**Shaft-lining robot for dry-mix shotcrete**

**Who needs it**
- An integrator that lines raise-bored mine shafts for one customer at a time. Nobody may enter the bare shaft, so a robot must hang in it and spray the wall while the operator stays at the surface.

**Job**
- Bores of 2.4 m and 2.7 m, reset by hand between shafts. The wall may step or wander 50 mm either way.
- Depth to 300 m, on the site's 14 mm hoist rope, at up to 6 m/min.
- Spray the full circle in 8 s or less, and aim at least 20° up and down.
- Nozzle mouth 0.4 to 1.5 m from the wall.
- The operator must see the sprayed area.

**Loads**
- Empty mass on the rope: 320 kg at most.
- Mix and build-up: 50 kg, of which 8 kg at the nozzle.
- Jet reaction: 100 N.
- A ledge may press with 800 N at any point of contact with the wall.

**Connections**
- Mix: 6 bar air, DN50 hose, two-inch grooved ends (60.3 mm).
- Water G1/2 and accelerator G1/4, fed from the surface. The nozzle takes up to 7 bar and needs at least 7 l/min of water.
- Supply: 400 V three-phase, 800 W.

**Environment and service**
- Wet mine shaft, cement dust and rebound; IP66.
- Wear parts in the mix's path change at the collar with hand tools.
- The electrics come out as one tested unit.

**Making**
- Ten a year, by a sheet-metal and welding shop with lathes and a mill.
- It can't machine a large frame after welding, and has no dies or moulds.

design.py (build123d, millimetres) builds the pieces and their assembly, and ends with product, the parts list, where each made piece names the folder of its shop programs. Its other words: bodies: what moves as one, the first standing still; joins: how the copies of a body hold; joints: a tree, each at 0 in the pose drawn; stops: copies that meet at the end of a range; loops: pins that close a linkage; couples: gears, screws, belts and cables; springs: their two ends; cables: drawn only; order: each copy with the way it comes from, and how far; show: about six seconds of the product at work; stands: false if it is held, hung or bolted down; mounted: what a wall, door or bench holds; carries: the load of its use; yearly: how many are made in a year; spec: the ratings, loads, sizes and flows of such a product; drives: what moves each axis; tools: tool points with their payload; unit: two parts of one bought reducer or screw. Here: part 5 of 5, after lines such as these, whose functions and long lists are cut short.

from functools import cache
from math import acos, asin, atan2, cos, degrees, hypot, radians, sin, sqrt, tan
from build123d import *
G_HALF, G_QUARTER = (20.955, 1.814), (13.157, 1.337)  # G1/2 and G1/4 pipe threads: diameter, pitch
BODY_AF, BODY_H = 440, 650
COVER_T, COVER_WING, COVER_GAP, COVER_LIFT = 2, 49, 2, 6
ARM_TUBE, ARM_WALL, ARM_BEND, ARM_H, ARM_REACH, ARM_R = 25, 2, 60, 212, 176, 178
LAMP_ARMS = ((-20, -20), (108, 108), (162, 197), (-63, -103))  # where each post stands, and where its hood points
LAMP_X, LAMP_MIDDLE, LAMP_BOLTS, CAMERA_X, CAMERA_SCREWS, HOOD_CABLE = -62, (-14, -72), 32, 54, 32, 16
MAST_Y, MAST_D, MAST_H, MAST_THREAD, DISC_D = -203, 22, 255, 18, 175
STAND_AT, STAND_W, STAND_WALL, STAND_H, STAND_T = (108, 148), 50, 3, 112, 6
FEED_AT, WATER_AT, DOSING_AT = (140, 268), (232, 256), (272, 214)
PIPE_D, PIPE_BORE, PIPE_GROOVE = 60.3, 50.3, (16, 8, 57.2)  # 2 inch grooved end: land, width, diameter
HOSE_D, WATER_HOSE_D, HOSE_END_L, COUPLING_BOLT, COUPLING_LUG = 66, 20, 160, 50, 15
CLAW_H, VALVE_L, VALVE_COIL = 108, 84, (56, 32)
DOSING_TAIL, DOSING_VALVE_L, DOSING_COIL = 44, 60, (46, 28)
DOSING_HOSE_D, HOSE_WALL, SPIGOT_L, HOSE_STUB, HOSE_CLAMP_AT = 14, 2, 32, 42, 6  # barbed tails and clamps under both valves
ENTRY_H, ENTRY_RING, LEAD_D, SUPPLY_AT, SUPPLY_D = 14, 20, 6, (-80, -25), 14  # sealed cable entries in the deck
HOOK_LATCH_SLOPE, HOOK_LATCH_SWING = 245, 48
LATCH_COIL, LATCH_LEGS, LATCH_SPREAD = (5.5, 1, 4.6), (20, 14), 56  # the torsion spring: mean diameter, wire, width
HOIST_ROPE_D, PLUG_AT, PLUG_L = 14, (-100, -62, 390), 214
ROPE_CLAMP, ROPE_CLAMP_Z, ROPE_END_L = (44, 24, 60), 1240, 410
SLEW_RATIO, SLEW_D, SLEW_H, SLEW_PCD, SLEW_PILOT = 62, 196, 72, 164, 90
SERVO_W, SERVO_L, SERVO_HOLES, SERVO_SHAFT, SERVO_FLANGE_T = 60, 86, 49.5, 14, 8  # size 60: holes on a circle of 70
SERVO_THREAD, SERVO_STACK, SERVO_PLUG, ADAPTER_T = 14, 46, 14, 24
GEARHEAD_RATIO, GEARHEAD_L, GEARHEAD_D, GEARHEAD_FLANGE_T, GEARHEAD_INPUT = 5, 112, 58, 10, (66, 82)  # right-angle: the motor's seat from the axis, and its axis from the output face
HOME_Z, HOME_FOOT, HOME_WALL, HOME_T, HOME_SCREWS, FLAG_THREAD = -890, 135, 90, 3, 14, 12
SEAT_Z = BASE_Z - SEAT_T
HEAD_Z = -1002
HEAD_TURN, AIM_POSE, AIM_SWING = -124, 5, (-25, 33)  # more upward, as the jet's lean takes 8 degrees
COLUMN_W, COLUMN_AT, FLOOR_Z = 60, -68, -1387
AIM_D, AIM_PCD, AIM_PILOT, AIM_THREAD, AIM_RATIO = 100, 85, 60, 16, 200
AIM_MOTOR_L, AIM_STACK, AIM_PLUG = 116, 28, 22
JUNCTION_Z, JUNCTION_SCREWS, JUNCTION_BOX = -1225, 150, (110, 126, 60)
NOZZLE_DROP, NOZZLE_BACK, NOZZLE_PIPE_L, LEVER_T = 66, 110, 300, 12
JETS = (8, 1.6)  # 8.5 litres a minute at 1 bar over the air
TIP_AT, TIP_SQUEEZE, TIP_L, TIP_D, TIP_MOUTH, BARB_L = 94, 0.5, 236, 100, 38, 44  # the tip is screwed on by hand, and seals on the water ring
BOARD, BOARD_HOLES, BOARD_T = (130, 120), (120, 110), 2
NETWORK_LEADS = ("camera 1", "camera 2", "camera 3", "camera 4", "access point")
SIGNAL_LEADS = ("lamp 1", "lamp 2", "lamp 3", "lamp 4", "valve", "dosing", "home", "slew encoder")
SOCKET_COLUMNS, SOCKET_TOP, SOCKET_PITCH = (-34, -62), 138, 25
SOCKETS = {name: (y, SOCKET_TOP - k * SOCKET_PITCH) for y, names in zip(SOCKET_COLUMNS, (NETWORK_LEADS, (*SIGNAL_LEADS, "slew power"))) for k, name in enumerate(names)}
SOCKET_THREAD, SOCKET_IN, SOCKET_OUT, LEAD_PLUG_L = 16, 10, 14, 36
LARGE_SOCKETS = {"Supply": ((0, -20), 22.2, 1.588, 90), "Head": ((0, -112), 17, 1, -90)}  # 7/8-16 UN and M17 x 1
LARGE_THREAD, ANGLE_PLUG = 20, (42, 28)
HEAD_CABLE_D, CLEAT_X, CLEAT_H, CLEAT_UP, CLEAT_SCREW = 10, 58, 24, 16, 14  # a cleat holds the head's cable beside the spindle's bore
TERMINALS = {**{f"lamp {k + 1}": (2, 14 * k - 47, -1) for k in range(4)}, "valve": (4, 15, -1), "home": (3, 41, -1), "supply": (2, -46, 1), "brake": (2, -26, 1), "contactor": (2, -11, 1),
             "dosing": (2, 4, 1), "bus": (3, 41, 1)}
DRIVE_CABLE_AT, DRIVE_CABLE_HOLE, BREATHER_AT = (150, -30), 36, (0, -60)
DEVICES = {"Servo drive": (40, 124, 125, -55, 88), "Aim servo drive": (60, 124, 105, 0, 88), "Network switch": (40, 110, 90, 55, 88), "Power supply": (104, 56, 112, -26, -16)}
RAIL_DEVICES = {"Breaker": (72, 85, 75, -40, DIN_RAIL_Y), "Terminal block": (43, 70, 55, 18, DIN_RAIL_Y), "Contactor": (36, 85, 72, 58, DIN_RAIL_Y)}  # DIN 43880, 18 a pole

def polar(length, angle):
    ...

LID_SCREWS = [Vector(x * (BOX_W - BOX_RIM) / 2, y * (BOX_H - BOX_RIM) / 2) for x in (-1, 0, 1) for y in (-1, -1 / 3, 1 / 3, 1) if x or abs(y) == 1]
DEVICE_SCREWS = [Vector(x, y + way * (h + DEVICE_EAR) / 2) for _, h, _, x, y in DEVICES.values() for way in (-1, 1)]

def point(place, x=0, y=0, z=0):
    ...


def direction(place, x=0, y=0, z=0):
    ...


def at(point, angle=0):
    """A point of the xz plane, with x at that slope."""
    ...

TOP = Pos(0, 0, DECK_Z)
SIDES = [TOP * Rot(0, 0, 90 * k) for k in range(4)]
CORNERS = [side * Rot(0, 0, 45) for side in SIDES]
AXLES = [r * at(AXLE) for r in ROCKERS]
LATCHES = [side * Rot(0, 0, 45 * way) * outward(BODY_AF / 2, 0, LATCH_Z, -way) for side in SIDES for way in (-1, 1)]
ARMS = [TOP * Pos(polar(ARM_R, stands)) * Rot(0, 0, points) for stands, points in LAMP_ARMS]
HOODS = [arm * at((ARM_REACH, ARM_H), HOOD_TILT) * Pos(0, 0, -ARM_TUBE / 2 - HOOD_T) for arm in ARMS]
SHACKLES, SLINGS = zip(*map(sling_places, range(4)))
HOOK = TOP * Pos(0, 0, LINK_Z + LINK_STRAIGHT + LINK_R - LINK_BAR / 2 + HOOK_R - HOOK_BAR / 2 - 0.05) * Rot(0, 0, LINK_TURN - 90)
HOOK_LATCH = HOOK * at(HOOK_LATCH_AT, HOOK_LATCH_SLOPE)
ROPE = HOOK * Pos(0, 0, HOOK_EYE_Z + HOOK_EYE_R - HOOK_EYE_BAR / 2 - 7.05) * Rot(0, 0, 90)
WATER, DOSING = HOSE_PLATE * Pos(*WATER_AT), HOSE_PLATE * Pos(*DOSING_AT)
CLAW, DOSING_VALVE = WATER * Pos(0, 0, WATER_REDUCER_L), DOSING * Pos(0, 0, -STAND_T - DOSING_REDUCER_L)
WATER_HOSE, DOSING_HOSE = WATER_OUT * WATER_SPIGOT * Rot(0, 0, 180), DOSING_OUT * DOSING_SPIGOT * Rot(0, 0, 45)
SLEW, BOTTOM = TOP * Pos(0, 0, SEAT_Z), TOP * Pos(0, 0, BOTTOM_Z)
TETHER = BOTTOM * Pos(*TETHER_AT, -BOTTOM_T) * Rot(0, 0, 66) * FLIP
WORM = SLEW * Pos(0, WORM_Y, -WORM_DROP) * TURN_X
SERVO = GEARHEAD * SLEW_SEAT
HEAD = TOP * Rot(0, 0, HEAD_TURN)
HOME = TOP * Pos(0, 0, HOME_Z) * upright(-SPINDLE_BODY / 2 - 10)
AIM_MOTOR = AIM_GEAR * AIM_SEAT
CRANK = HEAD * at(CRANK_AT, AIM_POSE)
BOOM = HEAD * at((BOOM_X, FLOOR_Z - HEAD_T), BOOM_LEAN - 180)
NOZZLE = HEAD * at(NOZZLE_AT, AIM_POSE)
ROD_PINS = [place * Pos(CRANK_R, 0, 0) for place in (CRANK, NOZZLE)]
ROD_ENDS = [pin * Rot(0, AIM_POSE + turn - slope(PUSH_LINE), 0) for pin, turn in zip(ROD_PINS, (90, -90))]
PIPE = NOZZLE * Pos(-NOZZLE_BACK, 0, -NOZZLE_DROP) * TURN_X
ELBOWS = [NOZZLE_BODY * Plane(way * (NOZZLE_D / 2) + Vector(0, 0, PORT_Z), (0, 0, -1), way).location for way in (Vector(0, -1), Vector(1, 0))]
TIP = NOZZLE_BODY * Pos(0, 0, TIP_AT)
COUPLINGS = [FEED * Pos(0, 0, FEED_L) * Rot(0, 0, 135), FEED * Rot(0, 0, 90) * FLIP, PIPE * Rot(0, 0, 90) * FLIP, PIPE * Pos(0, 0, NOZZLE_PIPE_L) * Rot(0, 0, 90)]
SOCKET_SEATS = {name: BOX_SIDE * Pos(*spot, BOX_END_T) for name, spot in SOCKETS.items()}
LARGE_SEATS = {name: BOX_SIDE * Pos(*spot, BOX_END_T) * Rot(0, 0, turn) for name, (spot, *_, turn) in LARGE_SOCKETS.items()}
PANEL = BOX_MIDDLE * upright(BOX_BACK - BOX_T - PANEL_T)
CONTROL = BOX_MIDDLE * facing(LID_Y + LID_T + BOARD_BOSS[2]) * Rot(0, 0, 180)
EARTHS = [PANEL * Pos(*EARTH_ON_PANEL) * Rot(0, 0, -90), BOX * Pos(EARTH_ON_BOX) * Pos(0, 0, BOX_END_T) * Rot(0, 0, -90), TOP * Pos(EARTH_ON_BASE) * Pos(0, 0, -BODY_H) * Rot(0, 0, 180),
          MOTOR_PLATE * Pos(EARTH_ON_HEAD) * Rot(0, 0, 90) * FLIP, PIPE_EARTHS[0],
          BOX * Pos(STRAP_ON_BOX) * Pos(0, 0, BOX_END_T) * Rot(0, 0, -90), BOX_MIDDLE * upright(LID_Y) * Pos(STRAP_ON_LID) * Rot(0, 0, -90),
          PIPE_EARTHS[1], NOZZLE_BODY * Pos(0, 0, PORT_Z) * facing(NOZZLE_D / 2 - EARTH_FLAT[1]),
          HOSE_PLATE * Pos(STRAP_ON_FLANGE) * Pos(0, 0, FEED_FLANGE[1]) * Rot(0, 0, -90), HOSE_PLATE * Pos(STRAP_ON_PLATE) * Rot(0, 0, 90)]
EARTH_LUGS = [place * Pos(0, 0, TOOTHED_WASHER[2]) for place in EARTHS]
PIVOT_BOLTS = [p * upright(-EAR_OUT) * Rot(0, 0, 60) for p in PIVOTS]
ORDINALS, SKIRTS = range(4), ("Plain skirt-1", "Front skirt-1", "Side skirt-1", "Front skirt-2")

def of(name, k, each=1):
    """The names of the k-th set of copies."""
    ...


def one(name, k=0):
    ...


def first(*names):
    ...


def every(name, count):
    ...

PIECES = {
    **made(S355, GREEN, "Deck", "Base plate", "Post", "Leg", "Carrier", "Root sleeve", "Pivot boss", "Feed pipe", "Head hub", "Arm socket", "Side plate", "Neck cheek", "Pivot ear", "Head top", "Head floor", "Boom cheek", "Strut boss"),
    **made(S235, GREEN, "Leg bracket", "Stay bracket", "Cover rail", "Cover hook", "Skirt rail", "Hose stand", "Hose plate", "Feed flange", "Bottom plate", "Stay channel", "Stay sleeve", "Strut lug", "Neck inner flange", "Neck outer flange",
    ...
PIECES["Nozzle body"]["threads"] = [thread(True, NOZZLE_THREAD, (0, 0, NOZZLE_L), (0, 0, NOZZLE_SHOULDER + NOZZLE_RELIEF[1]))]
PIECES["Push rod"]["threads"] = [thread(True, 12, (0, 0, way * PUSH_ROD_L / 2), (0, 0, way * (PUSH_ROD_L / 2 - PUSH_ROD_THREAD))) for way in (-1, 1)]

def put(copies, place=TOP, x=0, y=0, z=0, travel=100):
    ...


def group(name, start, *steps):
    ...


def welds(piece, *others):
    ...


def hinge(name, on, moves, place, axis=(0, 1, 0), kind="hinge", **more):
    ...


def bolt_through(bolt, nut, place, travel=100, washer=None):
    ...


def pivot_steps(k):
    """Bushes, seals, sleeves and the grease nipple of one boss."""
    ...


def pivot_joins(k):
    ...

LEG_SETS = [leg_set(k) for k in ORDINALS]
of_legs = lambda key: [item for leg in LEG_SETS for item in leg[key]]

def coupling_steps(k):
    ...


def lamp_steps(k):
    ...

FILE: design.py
def cover_steps(k):
    side = SIDES[k]
    skirt = [group(f"skirt {k + 1}", SKIRTS[k], put(one("Visor", k - 1), side, x=1)), put(f"@skirt {k + 1}", side, x=1)] if k else [put(SKIRTS[k], side, x=1)]
    return [group(f"cover {k + 1}", one("Cover", k), put(of("Cover hook", k, 2), side, x=-1), put(one("Handle", k), side, x=1), put(of("Handle screw", k, 2), side, x=1), put(of("Handle nut", k, 2), side, x=-1)),
            {"put": [f"@cover {k + 1}"], "path": [direction(side, z=COVER_LIFT - 1), direction(side, x=100)]}, put(of("Cover bolt", k, 4), side, x=1, travel=20),
            *(step for i in (2 * k, 2 * k + 1) for step in (put(one("Latch keeper", i), LATCHES[i], z=1, travel=20), put(of("Keeper rivet", i, 2), LATCHES[i], z=1, travel=20),
                                                             {"put": [one("Latch", i)], "path": [direction(LATCHES[i], x=-3), direction(LATCHES[i], z=20)]}, put(of("Latch rivet", i, 2), LATCHES[i], z=1, travel=20))),
            *skirt, put(of("Skirt bolt", k, 4), side, x=1, travel=20)]


def earth_steps(k):
    return [put(one(name, k), EARTHS[k], z=1, travel=25) for name in ("Earth washer", "Earth lug", "Earth nut")]


HEAD_WELDMENT = first("Head hub", "Head top", "Head column", "Motor plate", "Head floor", "Head guard") + every("Boom cheek", 2)
SOCKET_COPIES, PLUG_COPIES = ([*every(f"Network {kind}", len(NETWORK_LEADS)), *every(f"Signal {kind}", len(SIGNAL_LEADS)), f"Motor {kind}-1", *(f"{name} {large}-1" for name in LARGE_SOCKETS)]
                              for kind, large in (("socket", "socket"), ("plug", "angle plug")))
ORDER = [
    {"put": first("Base plate")}, put(every("Post", 4), z=1), put(every("Skirt rail", 4), z=-1), put("Earth stud-2", z=1),
    *(step for k in ORDINALS for step in (put(one("Cover rail", k), SIDES[k], x=1), put([*of("Leg bracket", k, 2), *of("Stay bracket", k, 2)], CORNERS[k], x=1))),
    put("Deck-1", z=1), put([*every("Arm socket", 4), "Hose stand-1"], z=1), put("Hose plate-1", z=1), put("Earth stud-10", z=1),
    group("feed pipe", "Feed pipe-1", put("Feed flange-1", z=1), put("Earth stud-9", z=1)), put("@feed pipe", z=1), put(every("Feed screw", 4), z=1, travel=30), put(every("Feed nut", 4), z=-1),
    *earth_steps(9), *earth_steps(10),
    group("spindle", "Spindle-1", put("Spindle dowel-1", z=1), put("Spindle dowel-2", z=-1), put("Spindle flange-1", z=1), put(every("Spindle screw", 6), z=1), put("Home flag screw-1", HEAD, y=-1)),
    group("slewing drive", first("Slew housing", "Slew ring", "Slew worm"), put("Seat ring-1", z=1)),
    put("@slewing drive", z=-1), put(every("Slew lock washer", 8), z=1, travel=30), put(every("Slew bolt", 8), z=1, travel=60), put("@spindle", z=-1), put(every("Ring screw", 6), z=-1, travel=40),
    group("slew gearmotor", first("Slew gearhead", "Slew gearhead shaft", "Slew gearhead pinion"), put(first("Slew motor", "Slew motor rotor"), z=-1), put(every("Slew motor screw", 4), z=-1)),
    put("@slew gearmotor", x=1, travel=200), put(every("Slew gearhead screw", 4), x=1, travel=150),
    put(every("Pillar", 4), z=-1), *(put(one(name, k), z=1, travel=45) for name in ("Pillar washer", "Pillar screw") for k in ORDINALS),
    group("bottom", "Bottom plate-1", put(of("Skirt rail", 1, 4), z=1), put("Bearing housing-1", z=1), put(every("Housing screw", 4), z=-1), put(first("Steady bearing outer ring", "Steady bearing inner ring"), z=1), put("Shaft seal-1", z=-1),
          put("Home bracket-1", z=1), put(every("Home bracket bolt", 2), z=1), put("Tether eye-1", z=-1), put("Tether nut-1", z=1)),
    put("@bottom", z=-1), put(every("Bottom bolt", 4), z=-1), put("Home switch-1", y=-1), put("Home switch nut-2", y=-1, travel=40), {"put": ["Home switch nut-1"], "path": [[0, 43, 0], [40, 0, 0]]},
    group("head", "Head top-1", put("Head hub-1", z=1), put("Head column-1", z=-1), put("Head floor-1", z=-1), put("Motor plate-1", HEAD, y=-1), put([*every("Aim stop", 2), "Earth stud-3"], HEAD, y=1),
          put("Head guard-1", HEAD, x=1, travel=240), put(every("Boom cheek", 2), z=-1)),
    put("@head", z=-1), put(every("Head screw", 6), z=-1, travel=53), put("Cable bush-1", z=-1, travel=20),
    group("aim drive", first("Aim gearbox", "Aim gearbox shaft", "Aim gearbox pinion"), put(first("Aim motor", "Aim motor rotor"), HEAD, x=-1), put(every("Aim motor screw", 4), HEAD, x=-1, travel=130)),
    put("@aim drive", HEAD, y=-1), put(every("Aim gearbox screw", 4), HEAD, y=1), *earth_steps(3), *(put(copy, HEAD, y=1, travel=60) for copy in first("Crank", "Crank washer", "Crank bolt")),
    put("Junction box-1", HEAD, x=-1, travel=160), put(every("Junction box screw", 2), HEAD, y=1, travel=15),
    group("boom", "Boom-1", put(every("Boom spacer", 2), BOOM, y=1), put(every("Boom fork", 2), BOOM, z=1), put("Gaiter clamp-2", BOOM, z=-1, travel=260), put("Gaiter-1", BOOM, z=-1, travel=260), put("Gaiter clamp-1", BOOM, z=-1, travel=160)),
    put("@boom", BOOM, z=1, travel=120), *bolt_through(every("Boom bolt", 2), every("Boom nut", 2), BOOM, 110, every("Boom washer", 2)),
    group("water ring", "Water ring-1", put("Rear O-ring-1", PIPE, z=-1), put("Front O-ring-1", PIPE, z=1)),
    group("nozzle body", "Nozzle body-1", put("Earth stud-8", EARTHS[8], z=1), *earth_steps(8), put("@water ring", PIPE, z=1), put("Nozzle tip-1", PIPE, z=1), put("Water elbow-1", ELBOWS[0], z=1), put("Dosing elbow-1", ELBOWS[1], z=1)),
    group("nozzle pipe", "Nozzle pipe-1", put(["Earth stud-4", "Earth stud-7"], NOZZLE, y=-1)),
    group("nozzle", "Nozzle lever-1", put(every("Pipe saddle", 2), NOZZLE, z=-1), put("Pivot boss-5", NOZZLE, y=1), *pivot_steps(4),
          put("@nozzle pipe", NOZZLE, z=-1), put(every("U-bolt", 2), NOZZLE, z=-1), put(every("U-bolt nut", 4), NOZZLE, z=1, travel=30), *earth_steps(4), *earth_steps(7)),
    put("@nozzle", z=-1), *bolt_through("Pivot bolt-5", "Pivot nut-5", NOZZLE, 110), put("Pivot clip-5", PIVOT_BOLTS[4], y=1, travel=45),
    group("push rod", "Push rod-1", *(step for k in (0, 1) for step in (put(one("Rod lock nut", k), ROD_ENDS[k], z=-1), put([one(name, k) for name in ("Rod end", "Rod end ball", "Rod end boot")], ROD_ENDS[k], z=-1)))),
    put(every("Rod end washer", 2), HEAD, y=1, travel=10), put("@push rod", HEAD, x=1), put(every("Rod end bolt", 2), HEAD, y=1, travel=40),
    group("panel", "Box panel-1", put(first(*DEVICES, "DIN rail"), y=-1), put([*every("Device screw", len(DEVICE_SCREWS)), *every("Rail screw", 2)], y=-1, travel=140), *(put(copy, x=1, travel=160) for copy in first(*RAIL_DEVICES))),
    group("lid", "Box lid-1", put(every("Board boss", 4), y=1), put("Earth stud-6", y=-1), put("Control board-1", y=1), put(every("Board screw", 4), y=1)),
    group("box", "Box floor-1", put("Box wall-1", z=1), put("Box side-1", x=1), put("Box frame-1", y=-1), put("Box roof-1", z=1), put(every("Lid boss", len(LID_SCREWS)), y=-1), put(every("Panel stud", 5), y=-1, travel=30),
          put(["Earth stud-1", "Earth stud-5"], z=1), put(every("Sink stud", 4), y=1), put("Heat sink-1", y=1), put(every("Sink nut", 4), y=1), put("Breather-1", z=-1),
          put("@panel", y=-1, travel=200), put(every("Panel nut", 4), y=-1, travel=200), *earth_steps(0), *earth_steps(1), *earth_steps(5), put(SOCKET_COPIES, x=1, travel=20),
          put("Box gasket-1", y=-1), {"put": ["@lid"], "path": [[0, -8, 0], [0, 0, 22], [0, -100, 0]]}, put(every("Lid screw", len(LID_SCREWS)), y=-1), *earth_steps(6)),
    put([*every("Rubber mount", 4), "Cable cleat-1"], z=1, travel=20), put("Cleat screw-1", z=1, travel=40),
    put("@box", y=-1, travel=400), *(put(bolt, z=1, travel=20) for bolt in every("Mount bolt", 4)), *earth_steps(2), put(PLUG_COPIES, x=1, travel=20),
    put(first("Deck entry", "Deck gland", "Base grommet"), z=1, travel=30), put("Deck entry nut-1", z=-1, travel=20),
    put(every("Eye bolt", 4), z=1, travel=50), *(put(nut, z=-1, travel=40) for nut in every("Eye nut", 4)), put([*every("Sling", 4), *every("Shackle", 4), "Master link-1"], z=1),
    *(put(one("Shackle pin", k), SHACKLES[k], y=-1, travel=90) for k in ORDINALS),
    put("Mast-1", z=1), put("Mast screw-1", z=-1, travel=30),
    *(step for steps in (lamp_steps, cover_steps) for k in ORDINALS for step in steps(k)), put(first("Access point", "Access point lamp"), z=1),
    *of_legs("order"), *(step for k in ORDINALS for step in coupling_steps(k)),
    put("Water reducer-1", z=1), put("Water valve-1", z=-1, travel=20), put("Claw coupling-1", z=1),
    put("Dosing bulkhead-1", z=1), put("Dosing reducer-1", z=-1, travel=15), put("Dosing valve-1", z=-1, travel=15),
    *(step for name, hose in (("Water", WATER_HOSE), ("Dosing", DOSING_HOSE)) for step in (
        put(f"{name} hose tail-1", z=-1, travel=16), put(f"{name} hose-1", hose, z=1, travel=34), put(f"{name} hose clamp-1", hose, z=1, travel=38))),
    {"put": first("Hook", "Rope eye"), "path": [direction(HOOK, z=-26), direction(HOOK, x=60, z=-70), direction(HOOK, x=80)]},
    put("Hook latch spring-1", HOOK, x=-1, travel=30), put("Hook latch-1", HOOK, x=-1, z=1.2, travel=60), put("Hook latch rivet-1", HOOK, y=-1, travel=25),
    put("Rope clamp-1", z=1), put("Supply plug-1", x=-1), {"put": ["Plug tie-1"], "in_place": "tied"}]

# MAG fillet welds; TIG on the stainless box and on the 2 mm sheet; studs and board bosses by stud welder.
# Lugs, ears and cheeks are tacked on spacer blocks, and each pivot boss is welded between its cheeks before the flanges go on.
# The seams of the root sleeves and the boom's spacers are chamfered and dressed flush.
# The faces that the strut and boom bolts clamp stay bare; strut bolts are tightened to 40 N m with the rocker at mid stroke, boom bolts to 80 N m.
JOINS = [
    *(w for k in ORDINALS for w in welds(one("Post", k), "Base plate-1", "Deck-1", *of("Leg bracket", k, 2), *of("Stay bracket", k, 2), one("Cover rail", k), one("Cover rail", (k + 1) % 4))),
    *(w for k in ORDINALS for w in (*welds(one("Cover", k), *of("Cover hook", k, 2)), *welds(one("Hood tube", k), one("Lamp arm", k), one("Hood", k)))),
    *([visor, skirt, "weld"] for visor, skirt in zip(every("Visor", 3), SKIRTS[1:])),
    *welds("Base plate-1", *every("Skirt rail", 4)), *welds("Bottom plate-1", *of("Skirt rail", 1, 4)), *welds("Deck-1", *every("Arm socket", 4), "Hose stand-1"), *welds("Hose plate-1", "Hose stand-1"), *welds("Feed pipe-1", "Feed flange-1"),
    *welds("Head top-1", "Head hub-1", "Head column-1"), *welds("Head column-1", "Motor plate-1"), *welds("Head floor-1", "Head column-1", "Motor plate-1", "Head guard-1", *every("Boom cheek", 2)),
    *welds("Boom-1", *every("Boom fork", 2), *every("Boom spacer", 2)), *welds("Nozzle lever-1", "Pivot boss-5", *every("Pipe saddle", 2)), *welds("Motor plate-1", *every("Aim stop", 2)),
    *([bolt, "Nozzle pipe-1", "clamp"] for bolt in every("U-bolt", 2)), *([dowel, "Spindle-1", "press"] for dowel in every("Spindle dowel", 2)),
    *(w for wall in first("Box wall", "Box side") for w in welds(wall, "Box floor-1", "Box roof-1", "Box frame-1")), *welds("Box wall-1", "Box side-1"), *welds("Box frame-1", "Box floor-1", "Box roof-1"),
    *pivot_joins(4), ["Shaft seal-1", "Bearing housing-1", "press"], ["Steady bearing outer ring-1", "Bearing housing-1", "press"],
    ["Gaiter-1", "Boom-1", "press"], *([clamp, "Gaiter-1", "clamp"] for clamp in every("Gaiter clamp", 2)), ["Cable bush-1", "Head hub-1", "press"],
    *([plug, one("Hood tube", k), "press"] for k in ORDINALS for plug in of("Tube plug", k, 2)), *([ring, "Water ring-1", "press"] for ring in first("Rear O-ring", "Front O-ring")),
    *welds("Box wall-1", *every("Panel stud", 5), *every("Sink stud", 4)), *([copy, "DIN rail-1", "clamp"] for copy in first(*RAIL_DEVICES)),
    *([stud, plate, "weld"] for stud, plate in zip(every("Earth stud", 10), first("Box floor", "Base plate", "Motor plate", "Nozzle pipe", "Box floor", "Box lid", "Nozzle pipe", "Nozzle body", "Feed flange", "Hose plate"))),
    *(join for name in ("Water", "Dosing") for join in ([f"{name} hose-1", f"{name} hose tail-1", "press"], [f"{name} hose clamp-1", f"{name} hose-1", "clamp"])),
    *welds("Box frame-1", *every("Lid boss", len(LID_SCREWS))), *welds("Box lid-1", *every("Board boss", 4)),
    *(link for k in ORDINALS for link in ([one("Shackle pin", k), one("Eye bolt", k), "linked"], [one("Sling", k), one("Shackle", k), "linked"], [one("Sling", k), "Master link-1", "linked"])),
    ["Master link-1", "Hook-1", "linked"], ["Hook-1", "Rope eye-1", "linked"], ["Rope clamp-1", "Rope eye-1", "clamp"], *(["Plug tie-1", copy, "tie"] for copy in ("Supply plug-1", "Sling-4")),
    *of_legs("joins")]


# ---------------------------------------------------------------- hoses and cables
def via(place, x=0, y=0, z=0, way=None, body="frame"):
    return [body, point(place, x, y, z), *([direction(place, *way).normalized()] if way else [])]


def free(*points, place=TOP, body="frame"):
    return [via(place, *p, body=body) for p in points]


def bent(radius, *points, place=TOP, body="frame"):
    """A run of straights with bends of one radius."""
    points = [Vector(*p) for p in points]
    ways = [(b - a).normalized() for a, b in zip(points, points[1:])]
    stations = [(points[0], ways[0])]
    for corner, a, b in zip(points[1:], ways, ways[1:]):
        setback = radius * tan(radians(a.get_angle(b) / 2))
        stations += [(corner - a * setback, a), (corner + b * setback, b)]
    stations.append((points[-1], ways[-1]))
    return [via(place, *p, tuple(way), body) for (p, way), (last, _) in zip(stations, [(None, None), *stations]) if last is None or (p - last).length > 3]


def cable(d, *through, finish="black rubber"):
    return {"d": d, "finish": finish, "through": list(through)}


def tie(d, way, tail, *hoses, turns=1, place=TOP, body="frame", finish="black plastic"):
    """A cable tie, or turns of tape, round hoses (middle, diameter) that run that way."""
    plane, through = Plane(hoses[0][0], Vector(tail).cross(Vector(way)), way), []
    rounds = [(plane.to_local_coords(Vector(middle)), (size + d) / 2) for middle, size in hoses]
    for angle in range(0, 360 * turns + 1, 45):
        middle, radius = max(rounds, key=lambda hose: hose[0].dot(polar(1, angle)) + hose[1])
        spot = Vector(middle.X, middle.Y, d * (angle / 360 - turns / 2)) + polar(radius, angle)
        through.append(via(place * plane.location, *spot, tuple(polar(1, angle + 90)), body))
    return cable(d, *through, via(place * plane.location, *(spot + polar(Vector(tail).length, 90)), body=body), finish=finish)


def local(place, x=0, y=0, z=0):
    """A point counted from the top of the deck."""
    return tuple(point(place, x, y, z) - point(TOP))


RISE, FALL = (0, 0, 1), (0, 0, -1)
GREY, WHITE, EARTH_WIRE = "#a9a59f rubber", "#d5d5d8 rubber", "#9bb52a plastic"
LEAD_BEND, LEAD_LANE, LANE_PITCH = 19, 167, 7


def plug_tail(name):
    return local(SOCKET_SEATS[name], z=SOCKET_OUT + LEAD_PLUG_L)


def large_tail(name):
    return local(LARGE_SEATS[name], ANGLE_PLUG[0], 0, SOCKET_OUT + ANGLE_PLUG[1])


def socket_tail(name):
    return local(SOCKET_SEATS[name], z=-SOCKET_IN)


def through_deck(name, angle, radius=ENTRY_RING):
    """Through the entry, over the box and down its side to the plug, each lead in a lane of its own."""
    spot, (_, y, z), row = polar(radius, angle), plug_tail(name), (SOCKET_TOP - SOCKETS[name][1]) / SOCKET_PITCH
    lane, level = LEAD_LANE + LANE_PITCH * row, 14 * row - 7 * (name in NETWORK_LEADS) - 150
    return bent(LEAD_BEND, (spot.X, spot.Y, ENTRY_H + 2), (spot.X, spot.Y, level), (lane, y, level), (lane, y, z), plug_tail(name))


def through_base(name, lane, x, y):
    """From the plug down to the grommet in the base plate."""
    _, side, z = plug_tail(name)
    return [plug_tail(name), (lane, side, z), (lane, side, -545), (x, y, -610)]


def on_front(name, across=0, up=0):
    *_, depth, x, y = {**DEVICES, **RAIL_DEVICES}[name]
    return local(PANEL, x + across, y + up, depth)


def on_board(name, out=0):
    _, x, edge = TERMINALS[name]
    return local(CONTROL, x, edge * (BOARD[1] / 2 + out), BOARD_T + 4)


def on_lug(k, out=0):
    return local(EARTH_LUGS[k], 20 + out, 0, 2.5)


def inner_lead(d, *points, finish="grey plastic"):
    return cable(d, *bent(3.2 * d, *points), finish=finish)


def service_loop(name):
    """From a socket past the board and back into its plug, so that the lid comes forward with the board wired."""
    (_, y, z), turn = socket_tail(name), on_board(name, 50)
    return inner_lead(4, socket_tail(name), (turn[0], y, z), (turn[0], y, turn[2]), turn, on_board(name))


def to_unit(name, end):
    """From a socket to the front of a unit."""
    _, y, z = socket_tail(name)
    return inner_lead(5, socket_tail(name), (end[0], y, z), *([(end[0], y, end[2])] if abs(end[2] - z) > 1 else []), end)


def lamp_cables(k):
    """Camera and lamp of one hood, down the arm and across the deck."""
    (stands, _), arm, hood, lamp = LAMP_ARMS[k], ARMS[k], HOODS[k], HOODS[k] * Pos(LAMP_X + LAMP_MIDDLE[0], 0, LAMP_MIDDLE[1])
    side, middle = 1 if sin(radians(4 * stands)) > 0 else -1, 90 * (stands // 90) + 45
    inward = lambda radius, angle, z: via(TOP, *tuple(polar(radius, angle))[:2], z)
    camera = [via(hood, CAMERA_X, 0, 10, RISE), via(hood, CAMERA_X - 36, 0, 50, (-1, 0, 0)), via(arm, 70, 0, ARM_H + 24), via(arm, -22, 8 * side, ARM_H - 26), inward(56, middle - 36 * side, 100)]
    light = [via(lamp, -54, 30 * side, -13, (-1, 0, 0)), via(arm, 30, 40 * side, 44), inward(112, middle - 6 * side, 52), inward(52, middle - 14 * side, 60)]
    return [cable(LEAD_D, *camera, *through_deck(f"camera {k + 1}", middle - 54 * side)), cable(LEAD_D, *light, *through_deck(f"lamp {k + 1}", middle - 18 * side)),
            tie(2, (1, 0, 0), (0, 14, 0), ((70, 0, ARM_H), ARM_TUBE), ((70, 0, ARM_H + 24), LEAD_D), place=arm, finish="white plastic")]


def jumper(start, end, front=-66, d=4, finish="grey plastic"):
    """An arch between two terminals on the panel's units."""
    return inner_lead(d, start, (start[0], front, start[2]), (end[0], front, end[2]), end, finish=finish)


def from_board(name, rise, end, front=-56):
    """Up from the board and down again to a unit, with the same slack."""
    top = on_board(name, rise)
    return inner_lead(4, on_board(name), top, (end[0], front, top[2]), (end[0], front, end[2]), end)


# the three hoses in their loop, with the tether at the third point, and at the nozzle's inlet
HOSE_LOOP = ((196, 306, -520), (262, 452, -890), (292, 612, -1190), (304, 756, -1510), (282, 724, -1810), (198, 500, -1946))
WATER_LOOP = ((250, 340, -520), (300, 430, -890), (328, 586, -1204), (346, 738, -1510), (318, 702, -1792), (242, 490, -1938))
DOSING_LOOP = ((322, 330, -560), (328, 440, -880), (342, 600, -1194), (374, 758, -1520), (372, 668, -1872), (312, 426, -1956))
AT_INLET = ((-160, 0, -NOZZLE_DROP), (-160, 50, -102), (-160, 46, -32))
BONDING_LOOP = (290, -320, -1756)
HOLE_X, HOLE_Y = DRIVE_CABLE_AT
SERVO_PLUGS = [local(SERVO, 0, -SERVO_W / 2 - SERVO_PLUG, z) for z in (45, 59)]
JUNCTION_W, JUNCTION_H, JUNCTION_D = JUNCTION_BOX
SUPPLY_IN, HEAD_IN = (local(LARGE_SEATS[name], z=-SOCKET_IN) for name in LARGE_SOCKETS)
BREAKER_IN, HEAD_TERMINAL = on_front("Breaker", -6, 14), on_front("Terminal block", 4)
HEAD_EARTH = point(HEAD.inverse() * EARTH_LUGS[3], 20, 0, 2.5)
# Rails: 400 V three-phase with neutral and earth, 10 A, from the winch deck through the plug, H07RN-F 5G1.5 and the box's 7/8 inch socket to the breaker; the stop buttons at cabin and collar cut it there.
#   230 V from the breaker feeds the power supply, and through the contactor the servo drives of slew (8.4 A peak) and aim (5.8 A peak).
#   24 V 10 A from the power supply feeds the network switch (48 V PoE, 26 W) and the control board (4.3 A; 5 V on the board).
#   Each output of the board has a resettable fuse and a switch that limits its current, so that a crushed lead takes down nothing else.
#   The earth core ends on a stud of its own in the box; other studs take the leads to the frame, the lid, the head, the nozzle's pipe and body, and the feed pipe.
#   Every lead plugs in at the box, so that it comes out shut, after four bolts and the nut of its earth lead.
# Slew motor and its encoder: servo drive, two plugged cables through the base plate. Home switch: board input, the same way.
# Aim motor and its multi-turn encoder: aim servo drive; its brake: board output; one hybrid cable for 360 degrees of twist a metre, with an earth core, from its M17 plug through the spindle to the junction box, and on to the motor and the head's earth stud.
# Lamps, water valve and its flow meter, dosing valve: board. Contactor coil: board, which drops it when the link fails. Cameras and access point: network switch.
CABLES = [
    cable(HOIST_ROPE_D, via(ROPE, z=ROPE_END_L, way=RISE), via(TOP, z=1540, way=RISE), finish="steel"),
    # the lines from the surface hang on the rope, and are cut short
    # material hose, above and below the outrigger: antistatic, with a steel helix, least bend radius 200
    # its loop is 2.55 m long and tethered; over all of slew, with the aim up to 25 degrees, it stays within 860 of the axis, and bends to 225 at the tightest; the last 8 degrees up are to be tried
    cable(HOSE_D, via(COUPLINGS[0], z=HOSE_END_L - 40, way=RISE), *free((133, 268, 617), (86, 255, 828), (-2, 230, 967), (-130, 190, 1026), (-271, 140, 989), (-470, 80, 830), (-714, 30, 557), (-1005, 0, 287))),
    cable(HOSE_D, via(COUPLINGS[1], z=HOSE_END_L - 10, way=RISE), *free(*HOSE_LOOP), via(COUPLINGS[2], z=HOSE_END_L - 10, way=FALL, body="nozzle"), finish=GREY),
    # water and accelerator, from the rope to the outrigger and on to the nozzle
    cable(WATER_HOSE_D, *free((-797, -20, 1078), (-462, -20, 1321), (-251, -20, 1490), (-120, 0, 1520), (-48, 24, 1400), (-50, 40, 1090), (-42, 72, 800), (70, 170, 600), (196, 215, 440)), via(CLAW, z=CLAW_H, way=FALL)),
    cable(12, *free((-797, -24, 1102), (-462, -24, 1345), (-251, -24, 1514), (-110, -6, 1546), (-28, 10, 1410), (-30, 34, 1090), (-24, 76, 810), (90, 160, 606), (236, 190, 420)), via(DOSING, z=DOSING_TAIL, way=FALL)),
    cable(WATER_HOSE_D, via(WATER_HOSE, z=HOSE_STUB, way=RISE), via(TOP, WATER_AT[0], 410, -90, FALL), *free((236, 372, -300), *WATER_LOOP, (166, 240, -1900)),
          *free(AT_INLET[1], (-90, 56, -114), (60, 54, -114), place=NOZZLE, body="nozzle"), via(ELBOWS[0], BARB_L, 0, 0.9 * G_HALF[0], (-1, 0, 0), "nozzle"), finish=WHITE),
    cable(DOSING_HOSE_D, via(DOSING_HOSE, z=HOSE_STUB, way=RISE), *free((330, 120, -270), *DOSING_LOOP, (190, 200, -1880)),
          *free(AT_INLET[2], (-80, 56, -24), (10, 58, -32), (120, 56, -24), place=NOZZLE, body="nozzle"), via(ELBOWS[1], BARB_L, 0, 0.9 * G_QUARTER[0], (-1, 0, 0), "nozzle"), finish="#c9404e rubber"),
    # tape and cable ties: round the loop, round the nozzle's inlet, and round the lines and the rope
    tie(4, (0, 1, -2), (6, 0, 0), (HOSE_LOOP[2], HOSE_D), (WATER_LOOP[2], WATER_HOSE_D), (DOSING_LOOP[2], DOSING_HOSE_D), turns=5),
    tie(4, (-2, -6, -1), (6, -2, 0), (HOSE_LOOP[5], HOSE_D), (WATER_LOOP[5], WATER_HOSE_D), turns=5),
    tie(2.5, (0, 1, -2), (70, 0, 0), ((285, 566, -1100), HOSE_D), ((321, 540, -1113), WATER_HOSE_D), ((338, 552, -1105), DOSING_HOSE_D)),
    cable(6, *free((62, 0, 46), (17, -10, 26), place=TETHER), via(TETHER, 5, 0, 21, (0, 1, 0)), *free((17, 10, 26), (62, 4, 46), place=TETHER), via(TOP, *(Vector(HOSE_LOOP[2]) - Vector(14, 30, -14)))),
    tie(2.5, (1, 0, 0), (0, 230, -20), *zip(AT_INLET, (78, WATER_HOSE_D, 16)), place=NOZZLE, body="nozzle"),
    tie(4, RISE, (6, 0, 0), ((0, 0, 1380), 22), ((-48, 26, 1380), 22), ((-51, -27, 1380), 22), turns=4),
    tie(2.5, RISE, (-90, 0, 0), ((0, 0, 1080), HOIST_ROPE_D), ((-50, 40, 1080), 22), ((-60, -34, 1080), 20)),
    # supply
    cable(18, *free((-797, -44, 1060), (-462, -44, 1303), (-251, -44, 1472), (-130, -36, 1506), (-52, -26, 1400), (-60, -34, 1084), (-93, -54, 800)), via(TOP * Pos(*PLUG_AT), z=PLUG_L, way=FALL)),
    cable(SUPPLY_D, via(TOP * Pos(*PLUG_AT), way=FALL), *free((-84, -66, 220)), *bent(45, (*SUPPLY_AT, 50), (*SUPPLY_AT, -200), (*large_tail("Supply")[:2], -200), large_tail("Supply"))),
    *(c for k in ORDINALS for c in lamp_cables(k)),
    cable(LEAD_D, via(TOP, -30, MAST_Y, MAST_H, FALL), *free((-66, -172, 90), (-66, -104, 40), (-38, -44, 58)), *through_deck("access point", 225)),
    cable(LEAD_D, via(WATER, 0, VALVE_COIL[0], -STAND_T - VALVE_COIL[1], (0, 1, 0)), *free((262, 340, 76), (290, 296, 30), (256, 230, 20), (128, 92, 40), (50, 44, 60)), *through_deck("valve", 45)),
    cable(LEAD_D, via(DOSING_VALVE, DOSING_COIL[0], 0, -DOSING_COIL[1], (1, 0, 0)), *free((346, 186, 44), (300, 146, 50), (140, 84, 50), (44, 24, 76)), *through_deck("dosing", 0, 0)),
    # slewing drive
    *(cable(d, *bent(3.3 * d, *through_base(name, lane, x, HOLE_Y + 4), (x, HOLE_Y + 4, plug[2]), plug))
      for name, d, lane, x, plug in (("slew power", 8, 175, HOLE_X + 6, SERVO_PLUGS[0]), ("slew encoder", 6, 184, HOLE_X - 6, SERVO_PLUGS[1]))),
    cable(5, *bent(20, *through_base("home", 192, HOLE_X, HOLE_Y - 8), (HOLE_X, HOLE_Y - 8, -800), (90, -160, HOME_Z), (0, -160, HOME_Z), local(HOME, z=70))),
    # earth leads: box to frame, and the strap that holds the opened lid
    inner_lead(4, on_lug(1), on_lug(1, 17), (*on_lug(1, 17)[:2], on_lug(2)[2]), on_lug(2), finish=EARTH_WIRE),
    inner_lead(4, on_lug(5), on_lug(5, 50), (*on_lug(5, 50)[:2], on_lug(6, 60)[2]), on_lug(6, 60), on_lug(6), finish=EARTH_WIRE),
    # bonding straps: feed pipe to outrigger, and nozzle pipe to nozzle body
    cable(4, via(EARTH_LUGS[9], 20, 0, 2.5, (1, 0, 0)), via(EARTH_LUGS[10], 20, 0, 2.5, (-1, 0, 0)), finish=EARTH_WIRE),
    cable(4, via(EARTH_LUGS[7], 20, 0, 2.5, (1, 0, 0), "nozzle"), *free((102, -40, -10), (140, -26, 14), (200, 0, 6), (244, 10, 0), place=NOZZLE, body="nozzle"), via(EARTH_LUGS[8], 20, 0, 2.5, (-1, 0, 0), "nozzle"), finish=GREY),
    # head
    cable(HEAD_CABLE_D, *bent(31, large_tail("Head"), (large_tail("Head")[0], 0, CLEAT_UP - BODY_H), (0, 0, CLEAT_UP - BODY_H), (0, 0, SEAT_Z)), via(HEAD, z=HEAD_Z - 24, way=FALL, body="head"),
          via(HEAD, COLUMN_AT + 36, COLUMN_W / 2 + JUNCTION_D / 2, JUNCTION_Z + JUNCTION_H / 2, FALL, "head")),
    cable(9, via(HEAD, COLUMN_AT - JUNCTION_W / 2, COLUMN_W / 2 + JUNCTION_D / 2, JUNCTION_Z, (-1, 0, 0), "head"),
          *free((-172, 10, -1228), (-124, -100, -1250), (-24, -146, -1340), (40, -200, -1384), (84, -250, -1330), (58, -224, -1276), place=HEAD, body="head"), via(AIM_MOTOR, 0, 8 - SERVO_W / 2 - AIM_PLUG, 38, RISE, "head")),
    cable(7, via(HEAD, COLUMN_AT + JUNCTION_W / 2, COLUMN_W / 2 + JUNCTION_D / 2, JUNCTION_Z, (1, 0, 0), "head"),  # bonding lead of the nozzle pipe, against static charge
          *free((90, 62, -1218), (134, 48, -1256), (134, 8, -1370), (134, -30, -1470), (146, -100, -1634), (240, -214, -1728), BONDING_LOOP, (214, -286, -1700), (184, -150, -1676), (214, -52, -1716), place=HEAD, body="head"),
          via(EARTH_LUGS[4], 20, 0, 4, (-1, 0, 0), "nozzle"), finish=GREY),
    cable(3, via(HEAD, *BONDING_LOOP, body="head"), *free((140, -190, -30), (152, -PIPE_D / 2, -NOZZLE_DROP), place=NOZZLE, body="nozzle"), finish=WHITE),  # a slack cord keeps that loop away from the pivot
    tie(4, (1, 0, 0), (0, -6, 0), ((152, 0, -NOZZLE_DROP), PIPE_D), turns=3, place=NOZZLE, body="nozzle"),
    cable(4, *bent(13, (COLUMN_AT + JUNCTION_W / 2, COLUMN_W / 2 + 16, JUNCTION_Z - 40), (HEAD_EARTH.X + 6, COLUMN_W / 2 + 16, JUNCTION_Z - 40), (HEAD_EARTH.X, HEAD_EARTH.Y, JUNCTION_Z - 40), HEAD_EARTH,
                   place=HEAD, body="head"), finish=EARTH_WIRE),
    # inside the box: the supply's live cores and its earth core, the sockets' leads, and the units' wiring
    inner_lead(5, SUPPLY_IN, (40, *SUPPLY_IN[1:]), (40, -16, BREAKER_IN[2] + 34), (BREAKER_IN[0], -16, BREAKER_IN[2] + 34), (BREAKER_IN[0], -16, BREAKER_IN[2]), BREAKER_IN, finish="brown plastic"),
    inner_lead(4, SUPPLY_IN, (on_lug(0)[0], *SUPPLY_IN[1:]), (on_lug(0)[0], 30, on_lug(0, 14)[2]), on_lug(0, 14), on_lug(0), finish=EARTH_WIRE),
    inner_lead(6, HEAD_IN, (HEAD_TERMINAL[0], *HEAD_IN[1:]), HEAD_TERMINAL),
    *(service_loop(name) for name in SIGNAL_LEADS if name in TERMINALS),
    *(to_unit(name, on_front("Network switch", 0, SOCKETS[name][1] - DEVICES["Network switch"][4])) for name in NETWORK_LEADS),
    to_unit("slew encoder", on_front("Servo drive", 8, -40)), to_unit("slew power", on_front("Servo drive", -8, -52)),
    jumper(on_front("Breaker", 20, -14), on_front("Contactor", -8, -14), -30), jumper(on_front("Breaker", -20, -14), on_front("Power supply", -38, -12), -50),
    jumper(on_front("Contactor", 10, 14), on_front("Servo drive", 8, -54), -72), jumper(on_front("Contactor", -2, 14), on_front("Aim servo drive", 16, -48), -48),
    jumper(on_front("Aim servo drive", 2, -48), on_front("Terminal block", -2, 16), -50, 5), jumper(on_front("Power supply", 36, -12), on_front("Terminal block", 8, 16), -48, finish="red plastic"),
    jumper(on_front("Terminal block", 16, 16), on_front("Network switch", -10, -38), -44, finish="red plastic"),
    jumper(on_front("Network switch", -10, 38), on_front("Aim servo drive", 12, 38), -44), jumper(on_front("Aim servo drive", -12, 38), on_front("Servo drive", 6, 38), -60),
    from_board("supply", 50, on_front("Terminal block", 16, -14)), from_board("brake", 50, on_front("Terminal block", 6, -14)), from_board("contactor", 60, on_front("Contactor", 8, -14)),
    from_board("bus", 85, on_front("Servo drive", 6, 10), -60),
]

pressed_in = lambda angle: {f"{name} {k + 1}": value for name, value in (("leg", 0), ("span", 0), ("rocker", angle)) for k in ORDINALS}
rolled = lambda angle: {f"wheel {k + 1}": angle for k in ORDINALS}

product = {
    "name": "Shaft shotcrete spraying robot",
    "yearly": 10,
    "pieces": PIECES,

    "bodies": {"frame": first("Base plate"),
               "hook latch": first("Hook latch", "Hook latch rivet"),
               "worm": first("Slew worm", "Slew gearhead shaft"),
               "slew rotor": first("Slew motor rotor", "Slew gearhead pinion"),
               "aim rotor": first("Aim motor rotor", "Aim gearbox pinion"),
               "head": [*HEAD_WELDMENT, *first("Slew ring", "Spindle flange", "Spindle", "Home flag screw", "Steady bearing inner ring", "Cable bush", "Boom", "Gaiter", "Aim gearbox", "Aim motor", "Junction box"), *every("Ring screw", 6), *every("Spindle screw", 6),
                        *every("Head screw", 6), *every("Boom bolt", 2), *every("Boom washer", 2), *every("Boom nut", 2), *every("Boom spacer", 2), *every("Boom fork", 2),
                        *every("Gaiter clamp", 2), *every("Aim gearbox screw", 4), *every("Aim motor screw", 4), *every("Aim stop", 2), *every("Junction box screw", 2),
                        *every("Spindle dowel", 2), "Earth stud-3", "Earth washer-4", "Earth lug-4", "Earth nut-4", *of("Pivot sleeve", 4, 2), "Pivot bolt-5", "Pivot nut-5", "Pivot clip-5"],
               "crank": first("Crank", "Aim gearbox shaft", "Crank washer", "Crank bolt", "Rod end washer", "Rod end ball", "Rod end bolt"),
               "push rod": ["Push rod-1", *every("Rod end", 2), *every("Rod end boot", 2), *every("Rod lock nut", 2)],
               "nozzle": [*first("Nozzle pipe", "Nozzle lever", "Nozzle body", "Water ring", "Nozzle tip", "Water elbow", "Dosing elbow", "Rear O-ring", "Front O-ring"), *every("Pipe saddle", 2), *every("U-bolt", 2), *every("U-bolt nut", 4),
                          "Pivot boss-5", "Grease nipple-5", *of("Pivot bush", 4, 2), *of("Pivot seal", 4, 2), *(copy for k in (4, 7, 8) for copy in (one("Earth stud", k - 1), one("Earth washer", k), one("Earth lug", k), one("Earth nut", k))),
                          "Rod end washer-2", "Rod end ball-2", "Rod end bolt-2", "Hose end-2", *of("Coupling half", 1, 4), *of("Coupling bolt", 1, 4), *of("Coupling nut", 1, 4)],
               **{name: copies for leg in LEG_SETS for name, copies in leg["bodies"].items()}},
    "joins": JOINS,
    "joints": [hinge("slew", "frame", "head", SLEW, (0, 0, 1), range=[-185, 185]), hinge("worm", "frame", "worm", WORM, (0, 0, 1)), hinge("slew rotor", "frame", "slew rotor", SERVO, (0, 0, 1)),
               hinge("aim", "head", "crank", CRANK, (0, -1, 0), range=[end - AIM_POSE for end in AIM_SWING]), hinge("aim rotor", "head", "aim rotor", AIM_MOTOR, (0, 0, 1)),
               hinge("push rod", "crank", "push rod", ROD_PINS[0]), hinge("nozzle", "head", "nozzle", NOZZLE, (0, -1, 0)),
               hinge("hook latch", "frame", "hook latch", HOOK_LATCH, (0, -1, 0), range=[0, HOOK_LATCH_SWING]), *of_legs("joints")],
    "stops": [*({"joint": "hook latch", "at": angle, "between": first("Hook latch", "Hook")} for angle in (0, HOOK_LATCH_SWING)), *of_legs("stops")],
    "loops": [{"between": ["push rod", "nozzle"], "at": point(ROD_PINS[1]), "axis": direction(NOZZLE, y=1)}, *of_legs("loops")],
    "couples": [{"follows": "worm", "drive": "slew", "ratio": SLEW_RATIO, "between": first("Slew worm", "Slew ring"), "unit": True},
                {"follows": "slew rotor", "drive": "worm", "ratio": GEARHEAD_RATIO, "between": first("Slew gearhead pinion", "Slew gearhead shaft"), "unit": True},
                {"follows": "aim rotor", "drive": "aim", "ratio": AIM_RATIO, "between": first("Aim gearbox pinion", "Aim gearbox shaft"), "unit": True}],
    "springs": [{"copy": "Hook latch spring-1", "from": ["frame", point(HOOK_LATCH * at((0, 0), LATCH_SPREAD), LATCH_LEGS[1], 1.6, LATCH_COIL[0] / 2)], "to": ["hook latch", point(HOOK_LATCH, LATCH_LEGS[0], -1.6, -2.4)]},
                *of_legs("springs")],
    # slew: 1.27 N m x 5 x 62 at 0.4 efficiency, and the worm holds; aim: 0.64 N m x 200 at 0.88; the servo drives limit the peaks
    # the control board holds both servo drives together to 560 W at their input
    "drives": [{"joint": "slew", "by": first("Slew motor", "Slew motor rotor"), "rated": 150, "peak": 300, "speed": 58},
               {"joint": "aim", "by": first("Aim motor", "Aim motor rotor"), "rated": 110, "peak": 160, "speed": 84, "brake": True}],
    "tools": [{"on": "Nozzle tip-1", "at": point(TIP, z=TIP_L), "payload_kg": 8}],
    "carries": [{"on": ["Nozzle pipe-1"], "newtons": 80}, {"on": ["Deck-1"], "newtons": 420}],  # 50 kg of mix and built-up concrete, 8 kg of it on the nozzle
    "cables": CABLES,
    "order": ORDER,
    "show": [{"move": {**pressed_in(14), **rolled(120)}, "seconds": 1}, {"light": True, "seconds": 0.3},
             {"move": {"slew": 110, "aim": -28, **rolled(240)}, "seconds": 1.9},
             {"move": {"slew": 10, "aim": 18, **rolled(360)}, "seconds": 1.8},
             {"move": {"slew": -90, "aim": -20, **rolled(480)}, "seconds": 1.8},
             {"move": {"slew": 0, "aim": 0, **pressed_in(0)}, "seconds": 1.6}],
    "stands": False,
    "mounted": ["Rope eye-1"],
    "spec": {"grams": 250000, "volts": 400, "watts": 800, "ip": 66, "use": "mine shaft, wet",
             "loads": [*({"on": one("Rim", k), "newtons": 800, "way": direction(CORNERS[k], x=-1), "at": point(AXLES[k])} for k in ORDINALS), {"in": "Nozzle body-1", "bar": 6}],
             "flows": [{"of": "air and dry mix", "bar": 6, "in": point(COUPLINGS[2], z=40), "out": point(TIP, z=TIP_L - 3), "bore": TIP_MOUTH - 1},
                       {"of": "water", "bar": 7, "in": point(ELBOWS[0], BARB_L - 3, 0, 0.9 * G_HALF[0]), "out": point(TIP, z=TIP_L - 3), "bore": JETS[1] - 0.1}],
             "mates": [["Nozzle body-1", "G1/2"], ["Nozzle body-1", "G1/4"]]},
}
